Contract sprayers and growers with small, steep or wet plots cannot take a tractor in, and a knapsack sprayer is slow and exposes the person who carries it. They need an electric multirotor crop sprayer that one person can unload, fill and fly. It is sold through farm machinery dealers, who also repair it, so worn parts must come off with ordinary hand tools.

The aircraft is soaked with spray mix, stands on dusty tracks and is rinsed every evening. It travels in a van, standing on its own feet. Dealers already stock the batteries, canister caps and spray tips, and it must take these.

The maker is a small metalworking and assembly shop. It has no equipment for cutting fibre laminates, and its tooling budget pays for one injection mould besides a few simple forms.

| Need | Target or limit |
|---|---|
| Volume | 150 a year |
| Works cost | at most EUR 4,500, for a dealer price near EUR 9,000 |
| Rated payload | 10 kg |
| Spray mix carried | at least 6 litres |
| Mass with batteries, empty | at most 18 kg |
| Supply | 44.4 V from two packs of 22.2 V, 16 Ah, 1.95 kg, 192 x 76 x 63 mm; 3.4 kW in hover |
| Hover at full payload | at least 8 min |
| One motor stopped, full payload | controlled descent |
| Spray flow | 2 to 3.5 l/min, following ground speed |
| Swath | at least 3 m |
| Packed for the van, without tools | at most 2.7 x 0.6 x 0.65 m |
| Hard landing, full payload | 2 g on all feet |
| Knock on the outermost spray gear | 20 N, any direction |
| Standard parts | DIN 61 filler cap, spray tips with 15 mm flange, G1/4 hose ports |
| Environment | spray mix, dust, daily rinsing |

---

**1. The loads to carry**

I estimate the aircraft at 16.1 kg empty. With 10 kg of payload the aircraft weighs 26.1 x 9.81 = 256 N. A 2 g landing puts 256 x 2 / 4 = 128 N on each of four legs. These figures, and the 20 N knock, size the frame.

**2. Eight rotors, because one may stop**

Six rotors would be cheaper. If one stops, though, balance in pitch, roll and yaw forces the opposite one to zero, so nothing is left to correct with. The other four would lift 4 x 57 = 228 N, less than the weight.

With eight, four can give 57 N, two 24 N and one 47 N. That is 323 N in balance, so the aircraft can come down under control.

- **Propellers:** 520 mm, on a 1,500 mm circle. Neighbouring axes are 574 mm apart, which leaves 54 mm between tips.
- **Hover:** 256 / 8 = 32 N each, at 4,800 rpm and about 0.7 N m. The bought motor is rated for 0.9 N m.
- **Full thrust:** 57 N at 6,400 rpm takes 1.3 N m, against a peak of 1.6. The motors drive directly on their own sealed bearings, without a reducer.

**3. A hub of two aluminium plates**

Carbon plates would be lighter, but the shop cannot cut them and buying them cut costs more. The mass limit leaves room for 1.9 mm 6061 sheet. The tubes are carbon, bought cut and drilled.

I size each arm for 62 N, a little over full thrust. At the fold that gives 62 x 545 = 34 N m, and at the root's screws 62 x 575 = 36 N m. Two plates 45.9 mm apart, centre to centre, take that as 780 N in each. The 32 x 30 mm arm tube sees 62 x 509 / 685 = 46 MPa at its locating hole.

**4. Arms that fold sideways**

The rotor is 557 mm from its fold and the arm is 380 mm above the ground. Folded down, the motors would hit the ground; folded up, they would stand at over 900 mm. So the arms swing level until they lie along the spray boom. Four turn by 22.5 degrees and four by 67.5, the inner ones first.

- An upright 6 mm hardened pin and the butt faces carry lift. The pin's pull is 34 N m / 21.5 mm = 1.6 kN, or 56 MPa even on one shear face.
- A thumb latch holds the swing. Its 11 degree wedge drops into a window of a hardened plate and draws the faces shut. The motor's peak torque loads it with 1.6 N m / 16 mm = 100 N.
- The root has a pin hole on either side, so one piece serves left and right.

**5. The tank sits between the legs**

The legs splay by 15 degrees to a 370 mm track. The tank's sides lie on their foam pads and its funnel on two padded cross bars, so it needs no metal fittings. It holds 7.3 litres. The frame is rated for 10 kg, which leaves a reserve for dense mixes.

The rear cross bar lies in open jaws. With its two screws drawn and the suction hose off, the tank slides out aft.

Leftover mix would run over the hands that open the outlet, so the tee under its bowl carries a plug cock, shut while its lever points up. A metre of 12 mm hose is to come with the sprayer, but isn't in the model yet. It is pushed into the cock before the lever is turned, and leads the mix from the van's floor down into a canister.

**6. A fixed boom instead of nozzles under the motors**

Nozzles under the motors would span only 2 x 693 = 1,386 mm, and each hose would cross a fold. A boom carries six nozzles over 2,310 mm. The inner ones are 345 mm out; the edge of their 110 degree fan passes about 60 mm under the skid.

- Each half is a 16 x 14 mm carbon tube, two lengths joined by a bonded sleeve, in a gusseted socket on the side rail. A strut to the hub holds it up.
- A drag brace would stiffen it fore and aft, but would add two more struts and their joints. Without one, 20 N at the tip gives 20 x 895 / 166 = 108 MPa at the end of the root sleeve.
- Upward or downward, the same knock puts 20 x 1,032 / 593 / 0.256 = 136 N into the strut.

**7. Flow, and keeping liquid out**

Six size 015 tips pass 6 x 0.59 = 3.5 l/min at 3 bar, and 2 l/min at 1 bar. A bought 3.5 l/min diaphragm pump is to cover this by its speed, which the flight controller sets from ground speed and a flow meter. Sprung valves stop the drip at each nozzle. Tank and spout are HDPE, the bowl is acetal and the gaskets are FKM.

The boards lie between the plates, varnished, behind covers bedded in sealant. Four floor holes over the tank drain the hub. The packs lie under a sealed canopy with quarter-turn catches.

**8. Wiring across the folds**

The packs are in series through an arming plug outside the hub; pulling it cuts every rail. Each arm's supply pair and signal lead run in one sleeve through root, fold and tube to a controller in the motor pod. The leads lie in waves in the tube, as slack for the fold. The 19 mm bores let the arm's plug through before the slit bushes go in.

A chafed pair could burn before a pack's 150 A fuse blows, so each arm has a 40 A fuse of its own, soldered to the power board. Full thrust takes 1.3 N m x 670 rad/s / 0.83 / 44.4 V = 24 A. The fuse carries that at 60% of its rating all through a descent on seven motors; a 30 A fuse would run at 80%. Whether it breaks a dead short of two full packs is to be tested.

**9. Making it at 150 a year**

- **Square tees:** eight a machine, 1,200 a year. They earn the one injection mould.
- **Slanted and boom tees:** 600 and 300 a year, sintered in PA12, which needs no mould.
- **Plates, covers, index plates, brackets:** cut flat from sheet, then bent or hardened where needed.
- **Roots, sockets, pods, leg sockets:** milled 6061, with inside corners that suit the cutters.
- **Canopy:** vacuum formed ASA, with a 3 degree skirt so that it leaves the tool.
- **Tank:** rotationally moulded in one piece in a two-part mould, its openings cut afterwards.
- **Bought:** motors, propellers, controllers, carbon tubes, pump, nozzles, fittings, catches.

**10. Assembly and service**

1. Fit standoffs, arm roots and strut brackets to the lower plate.
2. Screw on the padded legs, then slide rails and skids up them.
3. Fit boards and covers, and close the hub with the furnished deck.
4. Build each arm, pass its plug through the root, pin it, add index plate and latch, and plug in through the deck's window.
5. Hang the pump, slide in the tank with its drain cock and shut it in with the rear bar.
6. Add boom, struts, nozzles, hoses and propellers.
7. Strap in the packs and lock the canopy. The arming plug goes in last.

A dealer can change an arm, a boom half or the tank with hand tools.

**11. Check against the brief**

- **Payload 10 kg:** lift is met, 456 N against 256 N. The whole frame is to be load tested.
- **Spray mix:** met, 7.3 litres.
- **Empty mass:** 16.1 kg by estimate; to be weighed. Whether one person can unload its 2.4 m length is to be tried.
- **Supply:** 44.4 V met. 8 x 0.7 N m x 503 rad/s = 2.8 kW at the shafts, or 3.4 kW at 83% efficiency; to be tested.
- **Hover time:** 80% of 16 Ah at 77 A gives 10 min; to be tested.
- **One motor stopped:** thrust suffices; control is to be tested. Four motors run above their rated torque, so the pilot must land at once.
- **Flow:** the tips suffice, but the pump's 3.5 l/min is rated at 48 V and the packs give 44.4, so the top of the range isn't shown. With the losses in hoses and valves it is to be tested; if it falls short, a larger pump is needed.
- **Swath:** the fans add the missing 0.35 m a side within 0.25 m of drop. Rotor wash decides the rest; to be tested. The two inner nozzles are 690 mm apart, the others 405, so the middle gets about 405 / 690 = 59% of the mix per metre. If the test shows a thin strip, the inner tips must be larger.
- **Packed size:** met, 2,393 x 514 x 585 mm, by thumb latches alone.
- **Hard landing:** 128 x 81 / 215 = 48 MPa in the leg below its socket. The lower plate's bending, up to 128 N x 91 mm = 11.6 N m at each leg socket, is still to be worked out. Tees and pads are to be tested.
- **Knock:** to be tested. The boom is soft fore and aft, and the strut's clamp holds only by friction. Should either give way, it needs the drag brace or a stop bonded beside the clamp.
- **Standard parts:** met, with a 60 x 6 mm DIN 61 neck thread, nozzle caps for 15 mm flanges and G1/4 ports.
- **Environment:** to be tested.
- **Volume:** suits the processes chosen.
- **Works cost:** not costed; it must be added up against EUR 4,500 before release. Aluminium plates, a single injection mould, shared left and right pieces and bought drives serve it.

Other weak spots stay open. The nozzle tips stand only 58 mm over the ground: growers must say whether that clears their tracks, and the packed height leaves 65 mm for longer legs, of which about 40 mm can be used before the inner fans come close to the skids. The bent nozzle clamps may take a set, and would then need thicker strip than 0.76 mm. An arm's fuse that blows in flight stops that motor, so the descent on seven must be proven first.

design.py (build123d, millimetres) builds the pieces and their assembly, and ends with product, the parts list, where each made piece names the folder of its shop programs. Its other words: bodies: what moves as one, the first standing still; joins: how the copies of a body hold; joints: a tree, each at 0 in the pose drawn; stops: copies that meet at the end of a range; springs: their two ends; cables: drawn only; order: each copy with the way it comes from, and how far; show: about six seconds of the product at work; bends: pressed aside as the other moves; yearly: how many are made in a year; spec: the ratings, loads, sizes and flows of such a product; drives: what moves each axis; tools: tool points with their payload; balances: it walks, flies, swims or balances. Part 1 of 4:

FILE: design.py
"""Eight-rotor crop sprayer with folding arms and a braced six-nozzle boom. The nose is +x, the boom lies along y."""
import functools
import math

from build123d import *


# Threads and sheet
PITCH = {3: 0.5, 4: 0.7, 6: 1.0}
CLEAR = {3: 3.4, 4: 4.5, 6: 6.6}
CLINCH_HOLE, CLINCH_M4_HOLE = 4.2, 5.4  # clinch nuts and standoffs
SHEET = 1.9

# Rotor layout
WHEELBASE = 1500
ROTOR_R = WHEELBASE / 2
ARM_COUNT = 8
ARM_STEP = 360 / ARM_COUNT
ARM_ANGLES = [ARM_STEP * (k + 0.5) for k in range(ARM_COUNT)]
ARM_Z = 380
BLADE_ANGLES = [-1, -1, 28, 77, -88, 73, 40, -57]

# Hub
HUB_GAP = 44
LOWER_Z = ARM_Z - HUB_GAP / 2 - SHEET
FLOOR_Z = LOWER_Z + SHEET
UPPER_Z = ARM_Z + HUB_GAP / 2
DECK_Z = UPPER_Z + SHEET
LOBE_R, LOBE_HALF = 201.5, 22
WAIST_R, WAIST_HALF = 179, 34
WINDOW = [(72, -14, 8), (138, -20, 12), (138, 20, 12), (72, 14, 8)]  # over each arm's plug
EDGE_BREAK = 0.3  # on both faces, round the plates' rims and the windows that fingers and leads pass
DOG_NOTCH_R, DOG_NOTCH_W = 186, 7  # room for the latch's dog, over the root's solid cheek
COVER_R, COVER_T, COVER_W = 174, 1.52, 95.5
TAB_X, TAB_W, TAB_PLAY = 28, 14, 0.3  # the upper tab lies under the canopy's seal
LEAD_Z, LEAD_HOLE = 13, 8  # where the aerial leads pass their covers
ARMING_ANGLE = 90
GROMMET_AT, GROMMET_HOLE, GROMMET_LIP = (100, 55), 12, 1.5
FLOOR_DRAIN_R, FLOOR_DRAIN_D = 100, 3  # sheltered by the tank

# Fold: sizes from the butt face, on the arm's axis. The arms swing sideways until they lie along the boom
FOLD_R, FOLD_PIN = 205, (-12, 16)  # the pin stands on the side that the arm swings to
FOLD_TURNS = [90 - a % 180 for a in ARM_ANGLES]
INNER_FOLD, OUTER_FOLD = ARM_STEP / 2, 90 - ARM_STEP / 2
KNUCKLE_R, FORK_H, FORK_DEEP, KNUCKLE_PLAY = 6, 28, 19, 0.1
FOLD_PIN_D, FOLD_PIN_LONG, PIN_KNURL = 6, 50, 0.1  # a knurl at one end keeps each pin in
ROOT_W, ROOT_LONG, ROOT_BULKHEAD, ROOT_WALL = 44, 40.5, 7, 3
INDEX_SCREWS, REAR_SCREWS = [(-22.5, -16.5), (-22.5, 16.5)], [(-37, -16.5), (-37, 16.5)]
POCKET_R = 5.7
CABLE_BORE, BUSH_BORE, SEAL_BORE, BUSH_SQUEEZE = 19, 15, 8.5, 0.15  # an XT60 plug passes before the slit bushes go in
TAP_DEEP, DRILL_DEEP = 7.5, 9.5
HEAD_LONG, HEAD_H, HEAD_R = 8, 43, 6
SOCKET_LONG, SOCKET_TOP, SEAT_FLOOR = 45, 24, 2
BARREL_R, BARREL_FILLET, RIDGE_W, LUG_W, LUG_OUT = 18.5, 4.2, 12, 12, 26
POST_TOP, POST_END = 29.5, 18  # the ridge rises to carry the latch
SEAT_D = 32.1
PINCH_AT, PINCH_FROM_END = 22.4, (6, 16)
SLIT_W, SLIT_R, SLIT_OFF, SLIT_LONG = 1.5, 16, 31, 21
LOCATE_FROM_END, LOCATE_Z = 9, 21  # a set screw clocks the tube

# Latch: its dog drops into a window of a hardened index plate, one for flight and one for the folded arm
INDEX_T, INDEX_R, INDEX_BACK, INDEX_HALF, INDEX_HORN = 2.28, 21.8, -27, 21, 28
INDEX_CLOSE = 3.1  # the screw far from the pin fits closely, and keeps the plate from turning
INDEX_Z = HUB_GAP / 2 + SHEET
INDEX_TOP = INDEX_Z + INDEX_T
DOG_X, DOG_LONG, DOG_DEEP, DOG_WEDGE, DOG_RESERVE = -14.5, 3, 1.8, 11, 2.5  # the wedge draws the butt faces shut, and sinks by the reserve to take up play and wear
DOG_WINDOW, DOG_PLAY = (3.8, 4.8), 0.3
LATCH_T, LATCH_SLOT = 3.04, 3.4
LATCH_PIVOT, LATCH_PIN_D, LATCH_HOLE, LATCH_ANGLE = (12.5, 25), 3, 3.1, 9
LATCH_SLOT_Z, LATCH_SLOT_LONG = 20.5, 23
LATCH_BACK = [(47.5, 37, 4), (44, 42.5, 4), (22, 40, 8), (4, 35, 6), (-20.5, 34.5, 3)]
LATCH_EYE = (32.5, 35.3, 22, 5.5, 5)  # x, z, length, width, slope
LATCH_SPRING_X, LATCH_SPRING_Z, LATCH_SPRING_POCKET, LATCH_PEG = 28, 18, 7.5, (4, 3)
LATCH_SPRING = dict(wire=0.9, outer=7, active_coils=5, free_length=15, fitted_length=11)  # 20 N shut; the thumb needs 9 to 15 N

# Pod: sizes from the rotor's axis
POD_IN, POD_OUT, POD_W, POD_NOSE_R = -20, 41, 46, 14
POD_TOP, POD_BOTTOM, POD_ROOF, POD_WALL = 21, -15, 3, 2
COLLAR_END, COLLAR_WAY = -56, 24
POD_SCREWS = [(0, -17), (0, 17), (35, 0)]
POD_COVER_T, POD_COVER_CHAMFER, POD_COVER_FLOOR = 4, 3, 1.5
DRAIN_AT, DRAIN_D = (16, 17), 3
ESC_SIZE, ESC_X = (44, 25, 12), 7
ARM_D, ARM_WALL = 32, 1
TUBE_FROM = FOLD_R + HEAD_LONG + SEAT_FLOOR
TUBE_TO = ROTOR_R + POD_IN - SEAT_FLOOR

# Motor, a bought 6215 outrunner: heights from the pod's top
MOTOR_D, MOTOR_H = 69, 36
MOTOR_PCD, MOTOR_PILOT, PILOT_H = 35, 24, 1.5
BASE_R, BASE_T, BASE_BOSS_R, BASE_BOSS_H, BASE_TOP = 33, 3.5, 21.5, 6, 27
VENT_R, VENT_D, VENTS = 26.5, 8, 8
STATOR_D, STATOR_H, STATOR_BORE, STATOR_Z, SLOTS = 62, 15, 26, 10, 24
AIR_GAP, POLES, RING_ID, RING_Z, RING_TOP, RING_SEAM = 0.4, 28, 66.6, 4.5, 28.5, 0.4
BELL_HUB_R, BELL_HUB_Z, BELL_ROOM_R, BELL_ROOM_Z = 14, 28, 31, 33.5
BELL_VENT_R, BELL_VENT_D, BELL_VENTS = 22, 14, 6
SHAFT_D, SHAFT_END, SHAFT_HEAD_D, SHAFT_HEAD_H = 8, -2.5, 10, 5

# Propeller, a bought 20.5 x 7 of carbon laminate: radius, chord, pitch angle, crown
PROP_D = 520
BLADE = [(8, 24, 2, 3.4), (22, 25, 7, 3.8), (40, 34, 17, 3.7), (65, 46, 19, 3.3), (100, 48, 15, 2.9), (150, 41, 10, 2.2), (200, 32, 7.5, 1.6), (235, 23, 6.5, 1.1), (252, 15, 6, 0.7), (PROP_D / 2, 7, 6, 0.4)]
BLADE_Z, BLADE_LAND, BLADE_AXIS, BLADE_STATIONS = 3.4, 0.8, 0.55, 22
PROP_HUB_D, PROP_HUB_H, PROP_PCD = 32, 8, 20
PROP_CAP_D = 28
DRAFT = 1.5

# Canopy and what it hides
CANOPY_R, CANOPY_H, CANOPY_BELT, CANOPY_SIDE_R, CANOPY_DRAFT, CANOPY_WALL = 174, 181, 15, 160, 3, 1.4
CANOPY_GAP, SEAL_LIP, SEAL_HIGH, SEAL_SQUEEZE = 2.7, 1.2, 7, 1.5  # a sponge edge seal on the rim
BULB_D, BULB_WALL, BULB_SUNK = 4, 0.7, 0.5  # the seal's hollow bulb, round when it is free
CATCH_H, CATCH_ANGLES, CATCH_HOLE, CATCH_BODY, CATCH_BARB = 16, (45, 135, 225, 315), 10, 6, 0.5  # quarter-turn catches
CATCH_GRIP = 1.6  # from a catch's flange to its barbs
STUD_D, STUD_FLATS, STUD_LONG, KEYHOLE_PLAY, KEYHOLE_NECK = 7, 3.5, 11.5, 0.4, 4.6  # with its flats upright, the stud lifts out of the bracket's keyhole
BRACKET_BEND, CANOPY_BRACKET = 2, dict(foot=18, leg=23, wide=22, holes=[(12, -6), (12, 6)])
TRAY_POST_AT, TRAY_POST_D, TRAY_POST_H, POST_THREAD = 86, 7.938, 40, 9
TRAY_Z, TRAY_LIP, LIP_R, TRAY_PLAY = DECK_Z + TRAY_POST_H, 12, 4, 0.5  # a lip at each end keeps the packs from sliding
PACK, PACK_GAP = (192, 76, 63), 1
STRAP_X, STRAP_W, STRAP_T = 40, 20, 1.5
DAMPER_AT, DAMPER_H, DAMPER_HOLE = (38, 26), 10, 7
CONTROLLER, RADIO, POWER_MODULE, MODULE_R = (60, 44, 16), (30, 48, 13), (32, 48, 15), 122
PACK_SOCKET_X, PACK_SOCKET, PACK_SOCKET_SCREW_Y = (-120, -142), (14, 27), 19
MAST_X, MAST_D, MAST_TOP, PUCK_D, PUCK_H = 204, 4, 565, 54, 14
MAST_FOOT_D, MAST_FOOT_T, MAST_BOSS_D, MAST_FOOT_H, MAST_SCREW_Y = 24, 2, 8, 11, 8
MAST_GROMMET_X, MAST_GROMMET_HOLE = 182.5, 8  # the satellite lead's way in
TIE_W, MAST_TIE_Z, SATELLITE_LEAD = 2.5, 498, 2.5  # ties take the pull off the leads
AERIAL_ANGLE, AERIAL_R, AERIAL_LONG = 135, 200, 136

# Boards between the plates
BOARD_T, STANDOFF_H = 1.6, 8
BOARD_Z = LOWER_Z + STANDOFF_H
POWER_BOARD_R, POWER_BOARD_HOLES = 64, [(28, 0), (0, 28), (-28, 0), (0, -28)]
ARM_PIN_R, ARM_PIN_Y, ARM_PIN_HOLE, ARM_PLUG = 48, 3.6, 2.7, (16, 15.5, 8.5)  # XT60
PLUG_GRIP = 0.02  # each side of a plug in its socket
ARM_FUSE, ARM_FUSE_R = (11, 5, 4.5), 38
PACK_PADS, PACK_PAD_HOLE, FEED_PLUGS = [(-14, -14), (-14, 14)], 5.4, [(14, 14), (14, -14)]
PUMP_BOARD_PLUGS = {"supply": (-19.5, -17), "pump": (-19.5, 17), "meter": (-6, 29), "sensor": (8, 29), "controller": (21, 12)}
PUMP_BOARD_X, PUMP_BOARD, PUMP_BOARD_HOLES = 114, (52, 68), [(x, y) for x in (-21.5, 21.5) for y in (-29.5, 29.5)]

# Landing gear
GEAR_D, GEAR_WALL = 18, 1
LEG_X, TRACK, SPLAY = 120, 370, 15
SKID_LONG, SLEEVE_D, SLEEVE_LONG = 510, 33, 100
SKID_Z = SLEEVE_D / 2
RAIL_Z, CROSS_Z = 174, 203
TUBE_GAP, CROSS_GAP = GEAR_D / 2, 17  # from a tube's axis to the end of the one that butts on it
LEG_FLANGE, LEG_FLANGE_T = [(-22, -14, 5), (22, -14, 5), (22, 16, 8), (-22, 16, 8)], 9
LEG_SCREWS = [(x, y) for x in (-17, 17) for y in (-9, 5)]
LEG_BARREL_D, LEG_SOCKET_LONG, LEG_SEAT_D, LEG_SEAT_FLOOR, LEG_BOLT = 24, 38, 18.1, 6, 26
PAD_D, PAD_LONG, FOAM_BORE, FOAM_GRIP = 28, 104, 17.4, 1.2
BUFFER_X, BUFFER_D, BUFFER_LONG = 44, 28, 27  # squeezed by a quarter, two buffers hold the tank down
TEE_WALL, TEE_SLIT, TEE_RUN, TEE_BRANCH, TEE_PLAY = 2.5, 1.5, 14.5, 32, 0.04
TEE_EAR, TEE_EAR_R, TEE_EARS_T = (15.5, 17.5), 4.5, 10
NUT_FLATS, NUT_POCKET = 5.5, (5.7, 1.5)
RING_D, RING_BORE, RING_FLATS, RING_LONG = 26, 18.25, 24, 30  # the bolted tees
JAW_T, JAW_W, JAW_BOLT, JAW_NUT = 6, 18, 26, (7.2, 2)  # a cross bar lies between two jaws, and slides out when its screws are drawn
BOOM_TEE_RUN, BOOM_TEE_BRANCH, BOOM_TEE_BOLT, GUSSET, GUSSET_T = 30, 62, 48, 46, 5

# Tank: the body is a core grown by the corner radius
TANK_R, TANK_WALL = 14, 3
TANK_TOP, TANK_BELT, TANK_TOP_X, TANK_BELT_X, FUNNEL = 336, 239, 115, 121.5, 39.6
NECK_D, NECK_Z, NECK_BEND_X, NECK_BEND_R, NECK_TILT, NECK_LONG, NECK_THREAD = 60, 302, -163, 45, 35, 34, 21  # DIN 61, S60 x 6
NECK_BORE, NECK_FILLET = 44, 6
PARTING_BEAD = (1.2, 0.5)  # wide, high: where the mould's halves meet
SPOUT_D, SPOUT_THREAD_D, SPOUT_PITCH, SPOUT_Z, SPOUT_BORE = 35, 28, 2, 107, 18
SPOUT_FLANGE, SPOUT_SEAT, SPOUT_SPIGOT_D = 121, 124, 29
BOWL_D, BOWL_H, BOWL_DEEP, BOWL_ROOM_D, BOWL_ROOM = 34, 30, 12, 18, 19
GASKET_T, GASKET_SET = 1.5, 1.25
OUTLET_GASKET_T, OUTLET_GASKET_SET = 4, 3.2
FILLER_GASKET, OUTLET_GASKET = (NECK_D - 0.5, NECK_BORE), (SPOUT_THREAD_D - 2.5, SPOUT_BORE)
PORT_D, PORT_PITCH = 13.16, 1.337  # G1/4
COCK_D, COCK_HALF, COCK_STEM, COCK_PLUG_D, COCK_LEVER = 24, 11, 28, 15, 24  # drain cock: sizes from its plug's middle
OUTLET_TEE_Z, STRAINER_FLANGE = 76, (21, 1)  # the flange lies sunk in the bowl, so that the gasket seals round it
PUMP_X, PUMP_Z, PUMP_HEAD, PUMP_MOTOR = 170, 314, 48, (46, 70)
PUMP_FEET, PUMP_FOOT_H = [(x, y) for x in (-29, 29) for y in (-10, 22)], 20  # its screws go in from below
METER_LONG = 52
SENSOR_Z, SENSOR = 214, (20, 18, 18)  # warns of an empty tank

# Boom
BOOM_D, BOOM_WALL, BOOM_END = 16, 1, 1175
BOOM_SLEEVE_WALL, BOOM_SLEEVE_LONG = 0.95, 125
NOZZLE_Y = [345 + 405 * k for k in range(3)]
CLAMP_T, CLAMP_W, CLAMP_BEND, CLAMP_SCREW, CLAMP_LONG, TONGUE = 0.76, 9, 1, 14.5, 19, 4
CLAMP_R = BOOM_D / 2 - 0.15  # the band is short of the boom, so its screw draws it tight
STRUT_D, STRUT_WALL, STRUT_HEAD_Y, STRUT_FOOT_Y, STRUT_DROP = 11, 1, 160, 736, 15
STRUT_BRACKET = dict(foot=18, leg=21, wide=22, holes=[(12, -6), (12, 6)])
EYE_D, EYE_NOSE, EYE_FLAT, EYE_SHOULDER, EYE_PLUG, EYE_PLUG_D = 11, 4.5, 11, 14, 14, 8.85

# Nozzle, a bought anti-drip body with a quarter-turn cap: heights from the boom's axis
HOSE_Z, VALVE_Z, OUTLET_Z = -32, -67, -100
STEM_D, STEM_BORE, STEM_JOINT = 16, 7, -48
PORT_OD, PORT_END, PORT_BORE, PORT_DEEP, PORT_TAPPED = 20, 21, 11.8, 12, 9.5
FITTING_D, FITTING_OUT, BLEED_OUT = 16, 11, 6
CAP_D, CAP_H, CAP_FLOOR, CAP_FLUTES = 30, 18, 2.5, 12
VALVE_RIM, VALVE_ROOM, VALVE_ROOM_D, VALVE_SEAT_D, VALVE_BORE, VALVE_CAP = 26, 7, 17, 9, 5, 33
VALVE_GAP, VALVE_LIFT = 0.5, 0.6  # the open diaphragm's way to its seat, and on into the rubber
DIAPHRAGM_D, DIAPHRAGM_T, PISTON_D, PISTON_T, PISTON_STEM = 22, 1, 10.6, 3, 5
PIP_D, PIP_H, PIP_HOLE = 2.8, 2.5, 2.5  # holds the diaphragm to the piston
HOUSING_D, HOUSING_BORE, HOUSING_H, HOUSING_DEEP = 16.6, 11, 15.5, 12.5
OUTLET_D, OUTLET_BORE, BAYONET, BAYONET_PLAY = 19, 11.5, (24, 5, 3, 4), 0.2  # its two lugs: across, wide, high, above the outlet's end
TIP_D, TIP_FLANGE, TIP_BODY, TIP_FLATS, TIP_H = 15, 2.5, 12.2, 10, 14  # tip and screen to ISO 8169; the flats set the fan along the boom
TIP_GASKET, TIP_GASKET_T, TIP_GASKET_SET = (OUTLET_D, 8), 3, 2.4
HOSE, SUCTION = (8, 5), (12, 8)
HOSE_TEE_AT, HOSE_TEE_ARM, HOSE_DEEP = (42, -82, 148), 21, 14


# Worked-out sizes
def sin(a):
    return math.sin(math.radians(a))


def cos(a):
    return math.cos(math.radians(a))


def tan(a):
    return math.tan(math.radians(a))


def leg_y(z):
    """How far out a leg's axis is at that height."""
    return TRACK / 2 - (z - SKID_Z) * tan(SPLAY)


def up_leg(z):
    """How far up a leg that height is, from the skid's axis."""
    return (z - SKID_Z) / cos(SPLAY)


def turn(points, angle):
    """Outline points, turned about the origin."""
    return [(x * cos(angle) - y * sin(angle), x * sin(angle) + y * cos(angle), *rest) for x, y, *rest in points]


def ring(radius, count, start=0):
    return [(radius * cos(start + 360 * k / count), radius * sin(start + 360 * k / count)) for k in range(count)]


def corners(x, y):
    return [(x, y), (-x, y), (-x, -y), (x, -y)]


ARM_LONG = TUBE_TO - TUBE_FROM
ARM_HOLES = (FOLD_R + SOCKET_LONG - LOCATE_FROM_END - TUBE_FROM, ROTOR_R + COLLAR_END + LOCATE_FROM_END - TUBE_FROM)
LEG_LONG = up_leg(LOWER_Z) - LEG_SEAT_FLOOR - TUBE_GAP
LEG_HOLES = (up_leg(LOWER_Z) - LEG_BOLT - TUBE_GAP, up_leg(CROSS_Z) - TUBE_GAP)
RAIL_LONG = 2 * (LEG_X - TUBE_GAP)
CROSS_LONG = 2 * round(leg_y(CROSS_Z) - CROSS_GAP)
CROSS_BOLT_Y = leg_y(CROSS_Z) - JAW_BOLT
BOOM_FROM = leg_y(RAIL_Z) + RING_D / 2
BOOM_LONG = round((BOOM_END - BOOM_FROM) / 2)
STRUT_HEAD = Vector(0, STRUT_HEAD_Y, LOWER_Z - STRUT_DROP)
STRUT_FOOT = Vector(0, STRUT_FOOT_Y, RAIL_Z + CLAMP_SCREW)
STRUT_LONG = (STRUT_FOOT - STRUT_HEAD).length - 2 * EYE_SHOULDER
MAST_LONG = round(MAST_TOP - DECK_Z - 1)
MOTOR_SCREWS = ring(MOTOR_PCD / 2, 4, 45)
PROP_SCREWS = ring(PROP_PCD / 2, 2, 90)
NECK_WAY = Vector(-sin(NECK_TILT), 0, cos(NECK_TILT))
NECK_BEND_END = Vector(NECK_BEND_X - NECK_BEND_R * cos(NECK_TILT), 0, NECK_Z + NECK_BEND_R * (1 - sin(NECK_TILT)))
NECK_MOUTH = NECK_BEND_END + NECK_WAY * NECK_LONG
NECK_SEAT = NECK_MOUTH - NECK_WAY * NECK_THREAD
BOWL_TOP = SPOUT_Z - OUTLET_GASKET_SET + BOWL_DEEP
CANOPY_SIDE = Vector(CANOPY_R - CANOPY_SIDE_R, CANOPY_BELT)
CANOPY_CROWN_R = (CANOPY_SIDE.X ** 2 + (CANOPY_H - CANOPY_BELT) ** 2 - CANOPY_SIDE_R ** 2) / (2 * (CANOPY_H - CANOPY_BELT - CANOPY_SIDE_R))
CANOPY_RIM = CANOPY_SIDE.X + CANOPY_SIDE_R / cos(CANOPY_DRAFT) + CANOPY_BELT * tan(CANOPY_DRAFT)
CATCH_R = CANOPY_RIM - CATCH_H * tan(CANOPY_DRAFT)
CANOPY_BRACKET_R = CATCH_R - CATCH_BODY - 1.5
KEYHOLE_H = CATCH_H - (CATCH_R - CANOPY_BRACKET_R) * tan(CANOPY_DRAFT) - KEYHOLE_PLAY / 2
STANDOFFS = POWER_BOARD_HOLES + [(PUMP_BOARD_X + x, y) for x, y in PUMP_BOARD_HOLES]
PLATE_LEG_SCREWS = [(sx * LEG_X + x, sy * (leg_y(LOWER_Z) + y)) for sx, sy in corners(1, 1) for x, y in LEG_SCREWS]
PLATE_INDEX_SCREWS, PLATE_REAR_SCREWS = ([p for a in ARM_ANGLES for p in turn([(FOLD_R + x, y) for x, y in pair], a)] for pair in (INDEX_SCREWS, REAR_SCREWS))
PLATE_ROOT_SCREWS = PLATE_INDEX_SCREWS + PLATE_REAR_SCREWS
HANDS = [1 if t > 0 else -1 for t in FOLD_TURNS]
PLATE_FOLD_PINS = [turn([(FOLD_R + FOLD_PIN[0], hand * FOLD_PIN[1])], a)[0] for a, hand in zip(ARM_ANGLES, HANDS)]
FOLD_PINS = [FOLD_PIN, (FOLD_PIN[0], -FOLD_PIN[1])]
LEAD_COVER_ANGLES = (0, AERIAL_ANGLE)
SIDE_COVER_ANGLES = [ARM_STEP * k for k in range(ARM_COUNT) if ARM_STEP * k not in (*LEAD_COVER_ANGLES, ARMING_ANGLE)]
PLATE_STRUT_SCREWS = [p for a in (0, 180) for p in turn([(TONGUE / 2 + x, STRUT_HEAD_Y + y) for x, y in STRUT_BRACKET["holes"]], a)]
PLATE_PUMP_SCREWS = [(PUMP_X + x, y) for x, y in PUMP_FEET]
PLATE_CANOPY_SCREWS = [p for a in CATCH_ANGLES for p in turn([(CANOPY_BRACKET_R - x, y) for x, y in CANOPY_BRACKET["holes"]], a)]
PLATE_SOCKET_SCREWS = [(x, s * PACK_SOCKET_SCREW_Y) for x in PACK_SOCKET_X for s in (1, -1)]
PLATE_MAST_SCREWS = [(MAST_X, s * MAST_SCREW_Y) for s in (1, -1)]
AERIAL_AT = turn([(AERIAL_R, 0)], AERIAL_ANGLE)[0]
ABOVE, BELOW = (Align.CENTER, Align.CENTER, Align.MIN), (Align.CENTER, Align.CENTER, Align.MAX)
CUT = Mode.SUBTRACT


# Sketches and features that many pieces share
def outline(points):
    """A face through the corners (x, y), or (x, y, radius) where they are rounded."""
    if sum(a[0] * b[1] - a[1] * b[0] for a, b in zip(points, points[1:] + points[:1])) < 0:
        points = points[::-1]
    spots, runs = [Vector(p[0], p[1]) for p in points], []
    for k, p in enumerate(points):
        back, on = (spots[k - 1] - spots[k]).normalized(), (spots[(k + 1) % len(spots)] - spots[k]).normalized()
        half, r = back.get_angle(on) / 2, p[2] if len(p) > 2 else 0
        runs.append([spots[k] + back * (r / tan(half)), spots[k] + (back + on).normalized() * (r / sin(half) - r), spots[k] + on * (r / tan(half))] if r else [spots[k]])
    edges = []
    for run, following in zip(runs, runs[1:] + runs[:1]):
        edges += [Edge.make_three_point_arc(*run)] if len(run) == 3 else []
        edges += [Edge.make_line(run[-1], following[0])] if (run[-1] - following[0]).length > 1e-6 else []
    return Face(Wire(edges))


def spun(points, mode=Mode.ADD, on=Plane.XY):
    """Revolves the half section (r, z) about the plane's normal."""
    revolve(on.location * (Plane.XZ * outline(points)), Axis(on.origin, on.z_dir), mode=mode)


def facing(origin, normal, x=None):
    return Plane(origin=origin, z_dir=normal, x_dir=x)


def holes(on, spots, d, deep):
    """Flat-bottomed holes down from a plane."""
    with Locations(on), Locations(*[tuple(p) for p in spots]):
        Cylinder(d / 2, deep, align=BELOW, mode=CUT)


def tapped(on, spots, d, thread=TAP_DEEP, drilled=DRILL_DEEP):
    """Blind tapped holes down from a plane, each ending in the drill's point."""
    r = (d - PITCH[d]) / 2
    for x, y in spots:
        spun([(0, 0), (d / 2, 0), (d / 2, -thread), (r, -thread), (r, -drilled), (0, -drilled - r * tan(20))], CUT, facing(on.from_local_coords((x, y, 0)), on.z_dir))


def tube(d, wall, long, crossed=(), bolt=3):
    """crossed: the heights of holes for bolts along x."""
    with BuildPart() as piece:
        with BuildSketch():
            Circle(d / 2)
            Circle(d / 2 - wall, mode=CUT)
        extrude(amount=long)
        for z in crossed:
            holes(facing((d / 2, 0, z), (1, 0, 0)), [(0, 0)], bolt + 0.2, d)
    return piece.part


def washer(d, bore, t):
    return tube(d, (d - bore) / 2, t)


def case(size, radius):
    """A small housing with rounded edges, standing on z = 0."""
    with BuildPart() as piece:
        with BuildSketch():
            RectangleRounded(size[0], size[1], radius)
        extrude(amount=size[2])
        chamfer(piece.edges().group_by(Axis.Z)[-1], radius / 3)
    return piece.part


def drilled_at(spots, d):
    with Locations(*[tuple(p) for p in spots]):
        Circle(d / 2, mode=CUT)


# Hub
def plate_outline(ears):
    """Eight lobes, with a waist between each two but at the nose. ears: further corners after a lobe, by its number."""
    points = []
    for k, a in enumerate(ARM_ANGLES):
        lobe = [(WAIST_R, -WAIST_HALF, 12), (LOBE_R, -LOBE_HALF, 3), (LOBE_R, LOBE_HALF, 3), (WAIST_R, WAIST_HALF, 12)]
        points += turn(lobe[k == 0:4 - (k == ARM_COUNT - 1)], a) + ears.get(k, [])
    return outline(points)


def cover_slots(tabs):
    with PolarLocations(COVER_R, ARM_COUNT), Locations(*[(0, y) for y in tabs]):
        Rectangle(COVER_T + TAB_PLAY, TAB_W + TAB_PLAY, mode=CUT)


def nose_ear(reach, half):
    nose = turn([(LOBE_R, LOBE_HALF)], -ARM_STEP / 2)[0][0]
    return [(nose, -half - 15, 8), (reach, -half, 8), (reach, half, 8), (nose, half + 15, 8)]


def lower_plate_blank():
    waist = turn([(WAIST_R, WAIST_HALF)], -ARM_STEP / 2)[0][0]
    ear = turn([(waist, -20, 8), (AERIAL_R + 9, -8, 7), (AERIAL_R + 9, 8, 7), (waist, 20, 8)], AERIAL_ANGLE)
    with BuildSketch(mode=Mode.PRIVATE) as blank:
        add(plate_outline({AERIAL_ANGLE // int(ARM_STEP) - 1: ear, ARM_COUNT - 1: nose_ear(PLATE_PUMP_SCREWS[-1][0] + 9, 28)}))
        cover_slots((-TAB_X, TAB_X))
        drilled_at(PLATE_ROOT_SCREWS + PLATE_STRUT_SCREWS, CLEAR[3])
        drilled_at(PLATE_LEG_SCREWS, CLEAR[4])
        drilled_at(STANDOFFS, CLINCH_HOLE)
        drilled_at(PLATE_PUMP_SCREWS, CLINCH_M4_HOLE)
        drilled_at(PLATE_FOLD_PINS + [AERIAL_AT], CLEAR[6])
        drilled_at([GROMMET_AT], GROMMET_HOLE)
        drilled_at(ring(FLOOR_DRAIN_R, 4, 45), FLOOR_DRAIN_D)
    return blank.face()


def make_lower_plate():
    with BuildPart() as plate:
        extrude(lower_plate_blank(), SHEET, dir=(0, 0, 1))
        for side in (0, -1):
            chamfer(plate.faces().sort_by(Axis.Z)[side].outer_wire().edges(), EDGE_BREAK)
    return plate.part


def upper_plate_blank():
    with BuildSketch(mode=Mode.PRIVATE) as blank:
        add(plate_outline({ARM_COUNT - 1: nose_ear(MAST_X + 15, 13)}))
        cover_slots((0,))
        for a in ARM_ANGLES:
            add(outline(turn(WINDOW, a)), mode=CUT)
            add(outline(turn(mirrored([(FOLD_R, DOG_NOTCH_W), (DOG_NOTCH_R, DOG_NOTCH_W / 2, 1.5)]), a)), mode=CUT)
        drilled_at(PLATE_ROOT_SCREWS + PLATE_CANOPY_SCREWS + PLATE_SOCKET_SCREWS + PLATE_MAST_SCREWS, CLEAR[3])
        drilled_at(corners(TRAY_POST_AT, TRAY_POST_AT), CLEAR[4])
        drilled_at(PLATE_FOLD_PINS, CLEAR[6])
        drilled_at(corners(*DAMPER_AT), DAMPER_HOLE)
        drilled_at([(MAST_GROMMET_X, 0)], MAST_GROMMET_HOLE)
        with Locations(*[(x, 0) for x in PACK_SOCKET_X]):
            RectangleRounded(PACK_SOCKET[0] + 0.5, PACK_SOCKET[1] + 0.5, 1, mode=CUT)
    return blank.face()


def make_upper_plate():
    with BuildPart() as plate:
        extrude(upper_plate_blank(), SHEET, dir=(0, 0, 1))
        for side in (0, -1):
            rim_and_windows = plate.faces().sort_by(Axis.Z)[side].wires().sort_by(SortBy.LENGTH)[-1 - ARM_COUNT:]
            chamfer(rim_and_windows.edges(), EDGE_BREAK)
    return plate.part


def cover_blank():
    """Closes the hub between two roots; it is bedded in silicone sealant all round."""
    reach = HUB_GAP / 2 + SHEET - TAB_PLAY / 2
    with BuildSketch(mode=Mode.PRIVATE) as blank:
        with Locations((0, -TAB_PLAY / 2)):
            Rectangle(COVER_W, HUB_GAP - TAB_PLAY)
        with Locations((-TAB_X, -reach / 2), (TAB_X, -reach / 2), (0, reach / 2)):
            Rectangle(TAB_W, reach)
    return blank.face()


def make_side_cover():
    with BuildPart() as cover:
        extrude(cover_blank(), COVER_T, dir=(0, 0, 1))
    return cover.part


def make_lead_cover():
    with BuildPart() as cover:
        extrude(cover_blank(), COVER_T, dir=(0, 0, 1))
        holes(Plane.XY.offset(COVER_T), [(0, LEAD_Z)], LEAD_HOLE, COVER_T)
    return cover.part


def make_plug_cover():
    blank = cover_blank()
    with BuildPart() as cover:
        with BuildSketch():
            add(blank)
            RectangleRounded(PACK_SOCKET[1] + 0.5, PACK_SOCKET[0] + 0.5, 1, mode=CUT)
            drilled_at(ring(PACK_SOCKET_SCREW_Y, 2), CLEAR[3])
        extrude(amount=COVER_T)
    return cover.part


def bracket(sizes, opening):
    """An angle whose outer faces meet on the y axis: the foot lies along +x, and the leg rises. opening: what is cut from the leg, in y and z."""
    foot, leg = sizes["foot"], sizes["leg"]
    with BuildPart() as angle:
        extrude(Plane.XZ * outline([(0, 0, BRACKET_BEND + SHEET), (foot, 0), (foot, SHEET), (SHEET, SHEET, BRACKET_BEND), (SHEET, leg), (0, leg)]), sizes["wide"] / 2, both=True)
        holes(Plane.XY.offset(SHEET), sizes["holes"], CLINCH_HOLE, SHEET)
        extrude(Plane.YZ * opening, 2 * SHEET, both=True, mode=CUT)
    return angle.part


def keyhole():
    """An eye for the catch's stud, and a flared neck that only its flats pass."""
    neck, top = KEYHOLE_NECK / 2, CANOPY_BRACKET["leg"]
    with BuildSketch(mode=Mode.PRIVATE) as opening:
        with Locations((0, KEYHOLE_H)):
            Circle((STUD_D + KEYHOLE_PLAY) / 2)
        add(outline([(-neck, CATCH_H), (neck, CATCH_H), (neck, top - 1.5), (neck + 2, top + 0.5), (-neck - 2, top + 0.5), (-neck, top - 1.5)]))
    return opening.face()


def strut_hole():
    with BuildSketch(mode=Mode.PRIVATE) as opening:
        with Locations((0, STRUT_DROP)):
            Circle(CLEAR[3] / 2)
    return opening.face()


def make_canopy_bracket():
    return bracket(CANOPY_BRACKET, keyhole())


def make_strut_bracket():
    return bracket(STRUT_BRACKET, strut_hole())


def canopy_form(inset):
    """The canopy's solid form, less inset all round: a drafted skirt, a shoulder and a crown, each tangent to the next."""
    knee = CANOPY_SIDE + Vector(cos(CANOPY_DRAFT), sin(CANOPY_DRAFT)) * (CANOPY_SIDE_R - inset)
    shoulder = CANOPY_SIDE + (CANOPY_SIDE - (0, CANOPY_H - CANOPY_CROWN_R)).normalized() * (CANOPY_SIDE_R - inset)
    with BuildPart() as form:
        with BuildSketch(Plane.XZ):
            with BuildLine():
                Polyline((0, CANOPY_H - inset), (0, 0), (knee.X + knee.Y * tan(CANOPY_DRAFT), 0), knee)
                RadiusArc(knee, shoulder, inset - CANOPY_SIDE_R)
                RadiusArc(shoulder, (0, CANOPY_H - inset), inset - CANOPY_CROWN_R)
            make_face()
        revolve(axis=Axis.Z)
    return form.part


def catch_seat(angle):
    """Square on the canopy's skirt: z points out, y up along it."""
    return Rot(0, 0, angle) * facing((CATCH_R, 0, CATCH_H), (cos(CANOPY_DRAFT), 0, sin(CANOPY_DRAFT)), (0, 1, 0)).location


def make_canopy():
    outside, inside = canopy_form(0), canopy_form(CANOPY_WALL)
    with BuildPart() as canopy:
        add(outside)
        add(inside, mode=CUT)
        split(bisect_by=Plane.XY.offset(CANOPY_GAP), keep=Keep.TOP)
        with Locations(*[catch_seat(a) for a in CATCH_ANGLES]):
            Cylinder(CATCH_HOLE / 2, 10, mode=CUT)
    return canopy.part


TRAY_HALF, TRAY_END = TRAY_POST_AT + 8, PACK[0] / 2 + TRAY_PLAY + SHEET


def tray_openings():
    drilled_at(corners(TRAY_POST_AT, TRAY_POST_AT), CLEAR[4])
    with Locations(*corners(STRAP_X, PACK[1] + PACK_GAP / 2 + STRAP_T / 2)):
        SlotOverall(STRAP_W + 5, 3, mode=CUT)
    with GridLocations(56, 72, 3, 2):
        RectangleRounded(42, 54, 8, mode=CUT)


def make_battery_tray():
    side = [(0, TRAY_END, BRACKET_BEND + SHEET), (TRAY_LIP, TRAY_END), (TRAY_LIP, TRAY_END - SHEET), (SHEET, TRAY_END - SHEET, BRACKET_BEND)]
    with BuildPart() as tray:
        extrude(Plane.XZ * outline([(x, z, *r) for z, x, *r in mirrored(side)]), TRAY_HALF, both=True)
        fillet(tray.edges().group_by(Axis.Z)[-1].filter_by(Axis.X), LIP_R)
        with BuildSketch():
            Rectangle(2 * TRAY_END, 2 * TRAY_HALF)
            tray_openings()
        extrude(amount=TRAY_LIP, mode=Mode.INTERSECT)
    return tray.part


def make_tray_post():
    with BuildPart() as post:
        Cylinder(TRAY_POST_D / 2, TRAY_POST_H, align=ABOVE)
        chamfer(post.edges().filter_by(GeomType.CIRCLE), 0.4)
        for end in (Plane.XY.offset(TRAY_POST_H), facing((0, 0, 0), (0, 0, -1))):
            tapped(end, [(0, 0)], 4, POST_THREAD, POST_THREAD + 2.5)
    return post.part


def make_controller_plate():
    with BuildPart() as plate:
        with BuildSketch():
            RectangleRounded(2 * DAMPER_AT[0] + 15, 2 * DAMPER_AT[1] + 15, 7.5)
            drilled_at(corners(*DAMPER_AT), DAMPER_HOLE)
        extrude(amount=SHEET)
    return plate.part


def make_mast():
    with BuildPart() as mast:
        Cylinder(MAST_D / 2, MAST_LONG, align=ABOVE)
    return mast.part


MAST_FOOT_PROFILE = [(MAST_D / 2 + 0.05, 0), (MAST_FOOT_D / 2, 0), (MAST_FOOT_D / 2, MAST_FOOT_T), (MAST_BOSS_D / 2, MAST_FOOT_T, 0.5),
                     (MAST_BOSS_D / 2, MAST_FOOT_H - 0.5), (MAST_BOSS_D / 2 - 0.5, MAST_FOOT_H), (MAST_D / 2 + 0.05, MAST_FOOT_H)]


def make_mast_foot():
    with BuildPart() as foot:
        spun(MAST_FOOT_PROFILE)
        holes(Plane.XY.offset(MAST_FOOT_T), [(0, MAST_SCREW_Y), (0, -MAST_SCREW_Y)], CLEAR[3], MAST_FOOT_T)
    return foot.part


def make_power_board():
    with BuildPart() as board:
        with BuildSketch():
            RegularPolygon(POWER_BOARD_R, ARM_COUNT, major_radius=False)
            drilled_at(POWER_BOARD_HOLES, 3.2)
            drilled_at(PACK_PADS, PACK_PAD_HOLE)
            drilled_at([p for a in ARM_ANGLES for p in turn([(ARM_PIN_R, s * ARM_PIN_Y) for s in (1, -1)], a)], ARM_PIN_HOLE)
        extrude(amount=BOARD_T)
    return board.part


def make_pump_board():
    with BuildPart() as board:
        with BuildSketch():
            Rectangle(*PUMP_BOARD)
            drilled_at(PUMP_BOARD_HOLES, 3.2)
        extrude(amount=BOARD_T)
    return board.part


# Fold
def mirrored(half):
    """A whole outline from its half on +y."""
    return half + [(x, -y, *r) for x, y, *r in half[::-1]]


def across(x):
    """The plane across the arm at x: its own x is the arm's y, its y points up."""
    return Plane.YZ.offset(x)


def root_plan():
    side, inner, back = ROOT_W / 2, ROOT_W / 2 - ROOT_WALL, -FORK_DEEP - ROOT_BULKHEAD
    return outline(mirrored([(0, side, KNUCKLE_R), (-ROOT_LONG, side, 3), (-ROOT_LONG, inner - 6, 3), (back, inner - 6, POCKET_R)]))


def make_arm_root():
    """A fork for the socket's two knuckles, with a pin hole on either side: one piece serves both hands."""
    with BuildPart() as root:
        extrude(root_plan(), HUB_GAP / 2, both=True)
        with BuildSketch(across(-FORK_DEEP)):
            Rectangle(2 * ROOT_W, FORK_H)
        extrude(amount=FORK_DEEP, mode=CUT)
        holes(across(-FORK_DEEP), [(0, 0)], CABLE_BORE, ROOT_BULKHEAD + 1)
        holes(Plane.XY.offset(HUB_GAP / 2), FOLD_PINS, FOLD_PIN_D, HUB_GAP)
        tapped(Plane.XY.offset(HUB_GAP / 2), INDEX_SCREWS + REAR_SCREWS, 3)
        tapped(facing((0, 0, -HUB_GAP / 2), (0, 0, -1), (1, 0, 0)), INDEX_SCREWS + REAR_SCREWS, 3)
    return root.part


def swung(points, angle):
    """Points of the arm, in its plan, when it is folded by that angle."""
    px, py = FOLD_PIN
    return [(px + x, py + y, *r) for x, y, *r in turn([(x - px, y - py, *r) for x, y, *r in points], angle)]


def dog_window(face):
    """The corners of a window whose working face lies at that x."""
    return mirrored([(face, DOG_WINDOW[1] / 2, 0.8), (face - DOG_WINDOW[0], DOG_WINDOW[1] / 2, 0.8)])


def index_plate(angle):
    """The dog rides on its sector from one window to the other; its horn stops the folded socket by the ridge."""
    (px, py), flank, sweep = FOLD_PIN, RIDGE_W / 2, angle + 30
    foot = [(INDEX_BACK, INDEX_HALF + 1, 4), (INDEX_BACK, -INDEX_HALF, 4), (INDEX_BACK + 9, -INDEX_HALF, 4), (px - 4, py - INDEX_R, 3)]
    sector = [(px + INDEX_R * tan(sweep / 2), py - INDEX_R, INDEX_R), *swung([(px + 3, py - INDEX_R, 2)], sweep)]
    horn = [(px + 15.5, flank, 2), (px + INDEX_HORN, flank, 1), (px + INDEX_HORN, flank + 7, 3), (px + 5, py + 7, 3)]
    with BuildPart() as plate:
        with BuildSketch():
            add(outline(foot + sector + swung(horn, angle)))
            drilled_at([FOLD_PIN], FOLD_PIN_D + 0.03)
            drilled_at(INDEX_SCREWS[:1], INDEX_CLOSE)
            drilled_at(INDEX_SCREWS[1:], CLEAR[3])
            add(outline(dog_window(DOG_X)), mode=CUT)
            add(outline(swung(dog_window(DOG_X + DOG_PLAY), angle)), mode=CUT)
        extrude(amount=INDEX_T)
    return plate.part


def make_inner_index_plate():
    return index_plate(INNER_FOLD)


def make_outer_index_plate():
    return index_plate(OUTER_FOLD)


def barrel_section(top, lug_angle):
    """The clamp round the arm tube: a ridge on top, and a pinch lug at that angle from +y."""
    with BuildSketch(mode=Mode.PRIVATE) as section:
        Circle(BARREL_R)
        Rectangle(RIDGE_W, top, align=(Align.CENTER, Align.MIN))
        Rectangle(LUG_OUT, LUG_W, align=(Align.MIN, Align.CENTER), rotation=lug_angle)
        flanks = [v for v in section.vertices() if abs(math.hypot(v.X, v.Y) - BARREL_R) < 1e-4 and min(abs(v.X), abs(v.Y)) > 1]
        fillet(flanks, BARREL_FILLET)
    return section.face()


def head_section():
    return outline([(y, z, HEAD_R) for y, z in corners(ROOT_W / 2, HEAD_H / 2)])


def pinch_clamp(end, inward, lug):
    """Slit and screw holes of a clamp whose mouth is at x = end; lug is the way its lug points, the screws go in from the left of it."""
    lug = Vector(lug)
    on = facing((end, 0, 0), Vector(1, 0, 0).cross(lug), (1, 0, 0))
    with BuildSketch(on) as slit:
        with Locations((0, SLIT_OFF)):
            SlotCenterToCenter(2 * SLIT_LONG, 2 * SLIT_R)
    extrude(slit.sketch, SLIT_W / 2, both=True, mode=CUT)
    spots = [(inward * x, PINCH_AT) for x in PINCH_FROM_END]
    holes(on.offset(LUG_W), spots, CLEAR[3], LUG_W)
    holes(on.offset(LUG_W), spots, 6, LUG_W / 2)
    holes(on, spots, 3, LUG_W)


def make_arm_socket():
    barrel = barrel_section(POST_TOP, -90)
    with BuildPart() as socket:
        extrude(across(0) * head_section(), HEAD_LONG, dir=(1, 0, 0))
        extrude(across(HEAD_LONG) * barrel, SOCKET_LONG - HEAD_LONG, dir=(1, 0, 0))
        with BuildSketch():
            with Locations(*FOLD_PINS):
                Circle(KNUCKLE_R)
                Rectangle(-FOLD_PIN[0], 2 * KNUCKLE_R, align=(Align.MIN, Align.CENTER))
            drilled_at(FOLD_PINS, FOLD_PIN_D + 0.03)
        extrude(amount=(FORK_H - KNUCKLE_PLAY) / 2, both=True)
        with Locations((POST_END, 0, SOCKET_TOP)):
            Box(SOCKET_LONG, ROOT_W, POST_TOP, align=(Align.MIN, Align.CENTER, Align.MIN), mode=CUT)
        spun([(0, 0), (SEAT_D / 2 + 0.5, 0), (SEAT_D / 2, -0.5), (SEAT_D / 2, HEAD_LONG + SEAT_FLOOR - SOCKET_LONG), (0, HEAD_LONG + SEAT_FLOOR - SOCKET_LONG)], CUT, across(SOCKET_LONG))
        holes(across(SOCKET_LONG), [(0, 0)], CABLE_BORE, SOCKET_LONG)
        pinch_clamp(SOCKET_LONG, -1, (0, 0, -1))
        holes(facing((LATCH_PIVOT[0], RIDGE_W, LATCH_PIVOT[1]), (0, 1, 0)), [(0, 0)], LATCH_PIN_D, 2 * RIDGE_W)
        with BuildSketch(Plane.XY.offset(LATCH_SLOT_Z)):
            SlotOverall(2 * LATCH_SLOT_LONG, LATCH_SLOT)
        extrude(amount=POST_TOP, mode=CUT)
        top = Plane.XY.offset(SOCKET_TOP)
        holes(top, [(LATCH_SPRING_X, 0)], LATCH_SPRING_POCKET, SOCKET_TOP - LATCH_SPRING_Z)
        holes(top, [(SOCKET_LONG - LOCATE_FROM_END, 0)], 3, SOCKET_TOP / 2)
    return socket.part


def on_wedge(z):
    """The point of the dog's wedge at that height; it bears on the index plate's upper edge."""
    return DOG_X + (z - INDEX_TOP) * tan(DOG_WEDGE), z


DOG_TIP, NOSE_Z, WEDGE_TOP = INDEX_TOP - DOG_DEEP, INDEX_TOP + DOG_RESERVE, INDEX_TOP + DOG_RESERVE + 1.2


def latch_outline():
    """Nose, dog with a round relief, pivot, the spring's peg, the heel that meets the ridge when pressed, and the back."""
    (px, pz), (peg, peg_long), seat = LATCH_PIVOT, LATCH_PEG, LATCH_SPRING_Z + LATCH_SPRING["fitted_length"]
    back, (relief, _) = DOG_X - DOG_LONG, on_wedge(WEDGE_TOP)
    dog = [(LATCH_BACK[-1][0], NOSE_Z, 0.8), (back, NOSE_Z, 0.3), (back, DOG_TIP, 0.6), (*on_wedge(DOG_TIP), 0.5), (relief, WEDGE_TOP, 0.9), (relief + 2.4, WEDGE_TOP, 0.7), (relief + 2.4, NOSE_Z + 0.2, 0.2)]
    pivot = [(px - 5, NOSE_Z + 0.2, 0.8), (px - 4.5, pz - 4, 3.5), (px + 4.5, pz - 4, 3.5), (px + 5.5, seat, 2)]
    spring = [(LATCH_SPRING_X - peg / 2, seat, 0.3), (LATCH_SPRING_X - peg / 2 + 0.3, seat - peg_long, 0.8), (LATCH_SPRING_X + peg / 2 - 0.3, seat - peg_long, 0.8), (LATCH_SPRING_X + peg / 2, seat, 0.3), (LATCH_SPRING_X + 6, seat, 1)]
    heel = [(px + x, pz + z, 1) for x, z in turn([(SOCKET_LONG - px - 6, SOCKET_TOP - pz), (SOCKET_LONG - px, SOCKET_TOP - pz)], LATCH_ANGLE)]
    return outline(dog + pivot + spring + heel + LATCH_BACK)


def make_latch():
    x, z, long, wide, slope = LATCH_EYE
    with BuildPart() as latch:
        with BuildSketch():
            add(latch_outline())
            drilled_at([LATCH_PIVOT], LATCH_HOLE)
            with Locations((x, z)):
                SlotOverall(long, wide, rotation=slope, mode=CUT)
        extrude(amount=LATCH_T)
    return latch.part


def make_latch_spring():
    return tube(LATCH_SPRING["outer"], LATCH_SPRING["wire"], LATCH_SPRING["fitted_length"])


# Arm
def make_arm_tube():
    with BuildPart() as arm:
        add(tube(ARM_D, ARM_WALL, ARM_LONG))
        for z in ARM_HOLES:
            holes(facing((0, ARM_D / 2, z), (0, 1, 0)), [(0, 0)], 3.1, 2 * ARM_WALL)
    return arm.part


def pod_plan():
    return outline(mirrored([(POD_OUT, POD_W / 2, POD_NOSE_R), (POD_IN, POD_W / 2)]))


def pod_band():
    """The pod's plan at the height of the pinch lug, which runs out into its side."""
    side = POD_W / 2
    return outline([(COLLAR_END, -side), (POD_OUT, -side, POD_NOSE_R), (POD_OUT, side, POD_NOSE_R), (POD_IN + 10, side, 8), (POD_IN, LUG_OUT), (COLLAR_END, LUG_OUT)])


def pod_room():
    side, nose, (x, y), tip = POD_W / 2 - POD_WALL, POD_OUT - POD_WALL, POD_SCREWS[1], POD_SCREWS[2][0]
    return outline(mirrored([(tip - 3.5, 3.5, 3), (nose, 4.5, 4.2), (nose, side, POD_NOSE_R - POD_WALL), (x + 4.5, side, 4.2), (x + 3.5, y - 3.5, 3),
                             (x - 3.5, y - 3.5, 3), (x - 4.5, side, 4.2), (POD_IN + POD_ROOF, side, 4.2)]))

def make_pod():
    collar, band = barrel_section(POD_TOP, 0), pod_band()
    with BuildPart() as pod:
        extrude(band, LUG_W / 2, both=True)
        split(bisect_by=across(POD_IN), keep=Keep.TOP)
        extrude(Plane.XY.offset(POD_BOTTOM) * pod_plan(), POD_TOP - POD_BOTTOM)
        extrude(across(COLLAR_END) * collar, POD_IN - COLLAR_END, dir=(1, 0, 0))
        extrude(Plane.XY.offset(POD_BOTTOM) * pod_room(), POD_TOP - POD_ROOF - POD_BOTTOM, mode=CUT)
        deep = POD_IN - SEAT_FLOOR - COLLAR_END
        spun([(0, 0), (SEAT_D / 2 + 0.5, 0), (SEAT_D / 2, -0.5), (SEAT_D / 2, -deep), (COLLAR_WAY / 2, -deep), (COLLAR_WAY / 2, -deep - 6), (0, -deep - 6)], CUT, facing((COLLAR_END, 0, 0), (-1, 0, 0)))
        pinch_clamp(COLLAR_END, 1, (0, 1, 0))
        top = Plane.XY.offset(POD_TOP)
        holes(top, [(0, 0)], MOTOR_PILOT + 0.1, POD_ROOF)
        holes(top, MOTOR_SCREWS, CLEAR[4], POD_ROOF)
        holes(top, [(VENT_R, 0)], VENT_D, POD_ROOF)
        holes(top, [(COLLAR_END + LOCATE_FROM_END, 0)], 3, POD_TOP / 2)
        tapped(facing((0, 0, POD_BOTTOM), (0, 0, -1), (1, 0, 0)), POD_SCREWS, 3)
    return pod.part


def esc_pocket():
    return outline([(ESC_X + x, y, 3.3) for x, y in corners(ESC_SIZE[0] / 2 + 0.5, ESC_SIZE[1] / 2 + 0.5)])


def make_pod_cover():
    with BuildPart() as cover:
        extrude(pod_plan(), -POD_COVER_T)
        chamfer(cover.edges().group_by(Axis.Z)[0].filter_by(lambda e: e.center().X > POD_IN + 1), POD_COVER_CHAMFER)
        extrude(esc_pocket(), POD_COVER_FLOOR - POD_COVER_T, mode=CUT)
        holes(Plane.XY, POD_SCREWS, CLEAR[3], POD_COVER_T)
        holes(Plane.XY, [DRAIN_AT], DRAIN_D, POD_COVER_T)
    return cover.part


# Bought: motor
def make_motor_base():
    bore, tube_r = SHAFT_D / 2 + 0.02, STATOR_BORE / 2
    with BuildPart() as base:
        spun([(bore, -PILOT_H), (MOTOR_PILOT / 2 - 0.4, -PILOT_H), (MOTOR_PILOT / 2, 0.4 - PILOT_H), (MOTOR_PILOT / 2, 0), (BASE_R, 0), (BASE_R, BASE_T), (BASE_BOSS_R, BASE_T, 0.5), (BASE_BOSS_R, BASE_BOSS_H),
              (tube_r + 1.5, BASE_BOSS_H, 0.5), (tube_r + 1.5, STATOR_Z), (tube_r, STATOR_Z), (tube_r, BASE_TOP), (bore, BASE_TOP)])
        holes(Plane.XY.offset(BASE_BOSS_H), MOTOR_SCREWS, 4, BASE_BOSS_H)
        holes(Plane.XY.offset(BASE_BOSS_H), ring(VENT_R, VENTS), VENT_D, BASE_BOSS_H)
    return base.part


def make_bell():
    """The balanced rotor: shaft, vented bell, and the ring with its magnets."""
    r, shaft, head = MOTOR_D / 2, SHAFT_D / 2, SHAFT_HEAD_D / 2
    with BuildPart() as bell:
        spun([(0, SHAFT_END), (shaft + 1.5, SHAFT_END), (shaft + 1.5, -PILOT_H - 0.05), (shaft, -PILOT_H - 0.05), (shaft, BASE_TOP + 0.05), (shaft + 1.5, BASE_TOP + 0.05), (shaft + 1.5, BELL_HUB_Z), (BELL_HUB_R, BELL_HUB_Z),
              (BELL_HUB_R, BELL_ROOM_Z), (BELL_ROOM_R, BELL_ROOM_Z), (BELL_ROOM_R, RING_TOP), (RING_ID / 2, RING_TOP), (RING_ID / 2, RING_Z), (r, RING_Z),
              (r, RING_TOP - RING_SEAM), (r - RING_SEAM, RING_TOP), (r, RING_TOP + RING_SEAM), (r, MOTOR_H - 4), (r - 3, MOTOR_H),
              (head, MOTOR_H), (head, MOTOR_H + SHAFT_HEAD_H - 0.5), (head - 0.5, MOTOR_H + SHAFT_HEAD_H), (0, MOTOR_H + SHAFT_HEAD_H)])
        with BuildSketch(Plane.XY.offset(STATOR_Z)):
            with PolarLocations(STATOR_D / 2 + AIR_GAP, POLES):
                Rectangle(2.2, 5.6, align=(Align.MIN, Align.CENTER))
        extrude(amount=STATOR_H)
        holes(Plane.XY.offset(MOTOR_H), ring(BELL_VENT_R, BELL_VENTS), BELL_VENT_D, MOTOR_H - BELL_ROOM_Z)
        holes(Plane.XY.offset(MOTOR_H), PROP_SCREWS, 3, MOTOR_H - BELL_HUB_Z)
    return bell.part


def make_stator():
    r = STATOR_D / 2
    with BuildPart() as stator:
        with BuildSketch(Plane.XY.offset(STATOR_Z)):
            Circle(r)
            Circle(STATOR_BORE / 2, mode=CUT)
            for k in range(SLOTS):
                add(outline(turn([(17, -0.6), (r - 1.5, -2.4), (r - 1, -0.8), (r + 1, -0.8), (r + 1, 0.8), (r - 1, 0.8), (r - 1.5, 2.4), (17, 0.6)], (k + 0.5) * 360 / SLOTS)), mode=CUT)
        extrude(amount=STATOR_H)
        with BuildSketch(Plane.XY.offset(STATOR_Z - 3)):  # a coil on each tooth
            for k in range(SLOTS):
                add(outline(turn([(18, -2.1), (r - 2.5, -3.4), (r - 2.5, 3.4), (18, 2.1)], k * 360 / SLOTS)))
        extrude(amount=STATOR_H + 6)
    return stator.part


# Bought: propeller
def blade_at(radius):
    """Chord, pitch angle and crown at a radius, on smooth curves through the blade's rows."""
    k = max(n for n in range(len(BLADE) - 1) if n == 0 or BLADE[n][0] <= radius)
    before, a, b, after = BLADE[max(k - 1, 0)], BLADE[k], BLADE[k + 1], BLADE[min(k + 2, len(BLADE) - 1)]
    h = b[0] - a[0]
    t = (radius - a[0]) / h
    return [(1 + 2 * t) * (1 - t) ** 2 * a[i] + t * t * (3 - 2 * t) * b[i] + h * t * (1 - t) * ((1 - t) * (b[i] - before[i]) / (b[0] - before[0]) - t * (after[i] - a[i]) / (after[0] - a[0])) for i in (1, 2, 3)]


def blade_radii():
    return [BLADE[0][0] + (PROP_D / 2 - BLADE[0][0]) * (1 - cos(180 * k / (BLADE_STATIONS - 1))) / 2 for k in range(BLADE_STATIONS)]


def blade_section(radius, hand):
    """A flat-bottomed aerofoil with a land at each edge."""
    chord, pitch, crown = blade_at(radius)

    def at(u, rise):
        return Vector(radius, hand * (u - BLADE_AXIS) * chord * cos(pitch), BLADE_Z + (u - BLADE_AXIS) * chord * sin(pitch) + rise)

    back = [at(u, BLADE_LAND + crown * f) for u, f in ((0, 0), (0.25, 0.5), (0.5, 0.89), (0.7, 1), (0.88, 0.74), (1, 0))]
    return Wire([Edge.make_line(at(1, 0), at(0, 0)), Edge.make_line(at(0, 0), back[0]), Edge.make_spline(back, parameters=[0, 0.25, 0.5, 0.7, 0.87, 1]), Edge.make_line(back[-1], at(1, 0))])


def propeller(hand):
    """hand 1 turns anticlockwise seen from above, -1 clockwise."""
    blade = Solid.make_loft([blade_section(x, hand) for x in blade_radii()])
    with BuildPart() as prop:
        Cylinder(PROP_HUB_D / 2, PROP_HUB_H, align=ABOVE)
        add(blade)
        add(blade.rotate(Axis.Z, 180))
        holes(Plane.XY.offset(PROP_HUB_H), [(0, 0)], SHAFT_HEAD_D + 0.05, PROP_HUB_H)
        holes(Plane.XY.offset(PROP_HUB_H), PROP_SCREWS, CLEAR[3], PROP_HUB_H)
    return prop.part


def make_anticlockwise_propeller():
    return propeller(1)


def make_clockwise_propeller():
    return propeller(-1)


def make_propeller_cap():
    with BuildPart() as cap:
        with BuildSketch():
            Circle(PROP_CAP_D / 2)
            drilled_at(PROP_SCREWS, CLEAR[3])
            drilled_at([(0, 0)], 6)
        extrude(amount=SHEET)
    return cap.part


# Landing gear
def down_the_leg(depth):
    """The plane across the leg's socket, that far under the plate, facing the skid."""
    way = Vector(0, sin(SPLAY), -cos(SPLAY))
    return facing(way * depth, way, (1, 0, 0))


def make_leg_socket():
    with BuildPart() as socket:
        extrude(outline(LEG_FLANGE), -2 * LEG_FLANGE_T)
        split(bisect_by=down_the_leg(LEG_FLANGE_T), keep=Keep.BOTTOM)
        with Locations(down_the_leg(LEG_FLANGE_T)):
            Cylinder(LEG_BARREL_D / 2, LEG_SOCKET_LONG - LEG_FLANGE_T, align=ABOVE)
        deep = LEG_SOCKET_LONG - LEG_SEAT_FLOOR
        spun([(0, 0), (LEG_SEAT_D / 2 + 0.5, 0), (LEG_SEAT_D / 2, -0.5), (LEG_SEAT_D / 2, -deep), (0, -deep)], CUT, down_the_leg(LEG_SOCKET_LONG))
        holes(Plane.XY, LEG_SCREWS, 4, 2 * LEG_FLANGE_T)
        holes(facing(down_the_leg(LEG_BOLT).origin + (LEG_BARREL_D / 2, 0, 0), (1, 0, 0)), [(0, 0)], 3.2, LEG_BARREL_D)
    return socket.part


def make_leg():
    return tube(GEAR_D, GEAR_WALL, LEG_LONG, LEG_HOLES)


def make_skid():
    return tube(GEAR_D, GEAR_WALL, SKID_LONG)


def make_side_rail():
    return tube(GEAR_D, GEAR_WALL, RAIL_LONG, [RAIL_LONG / 2])
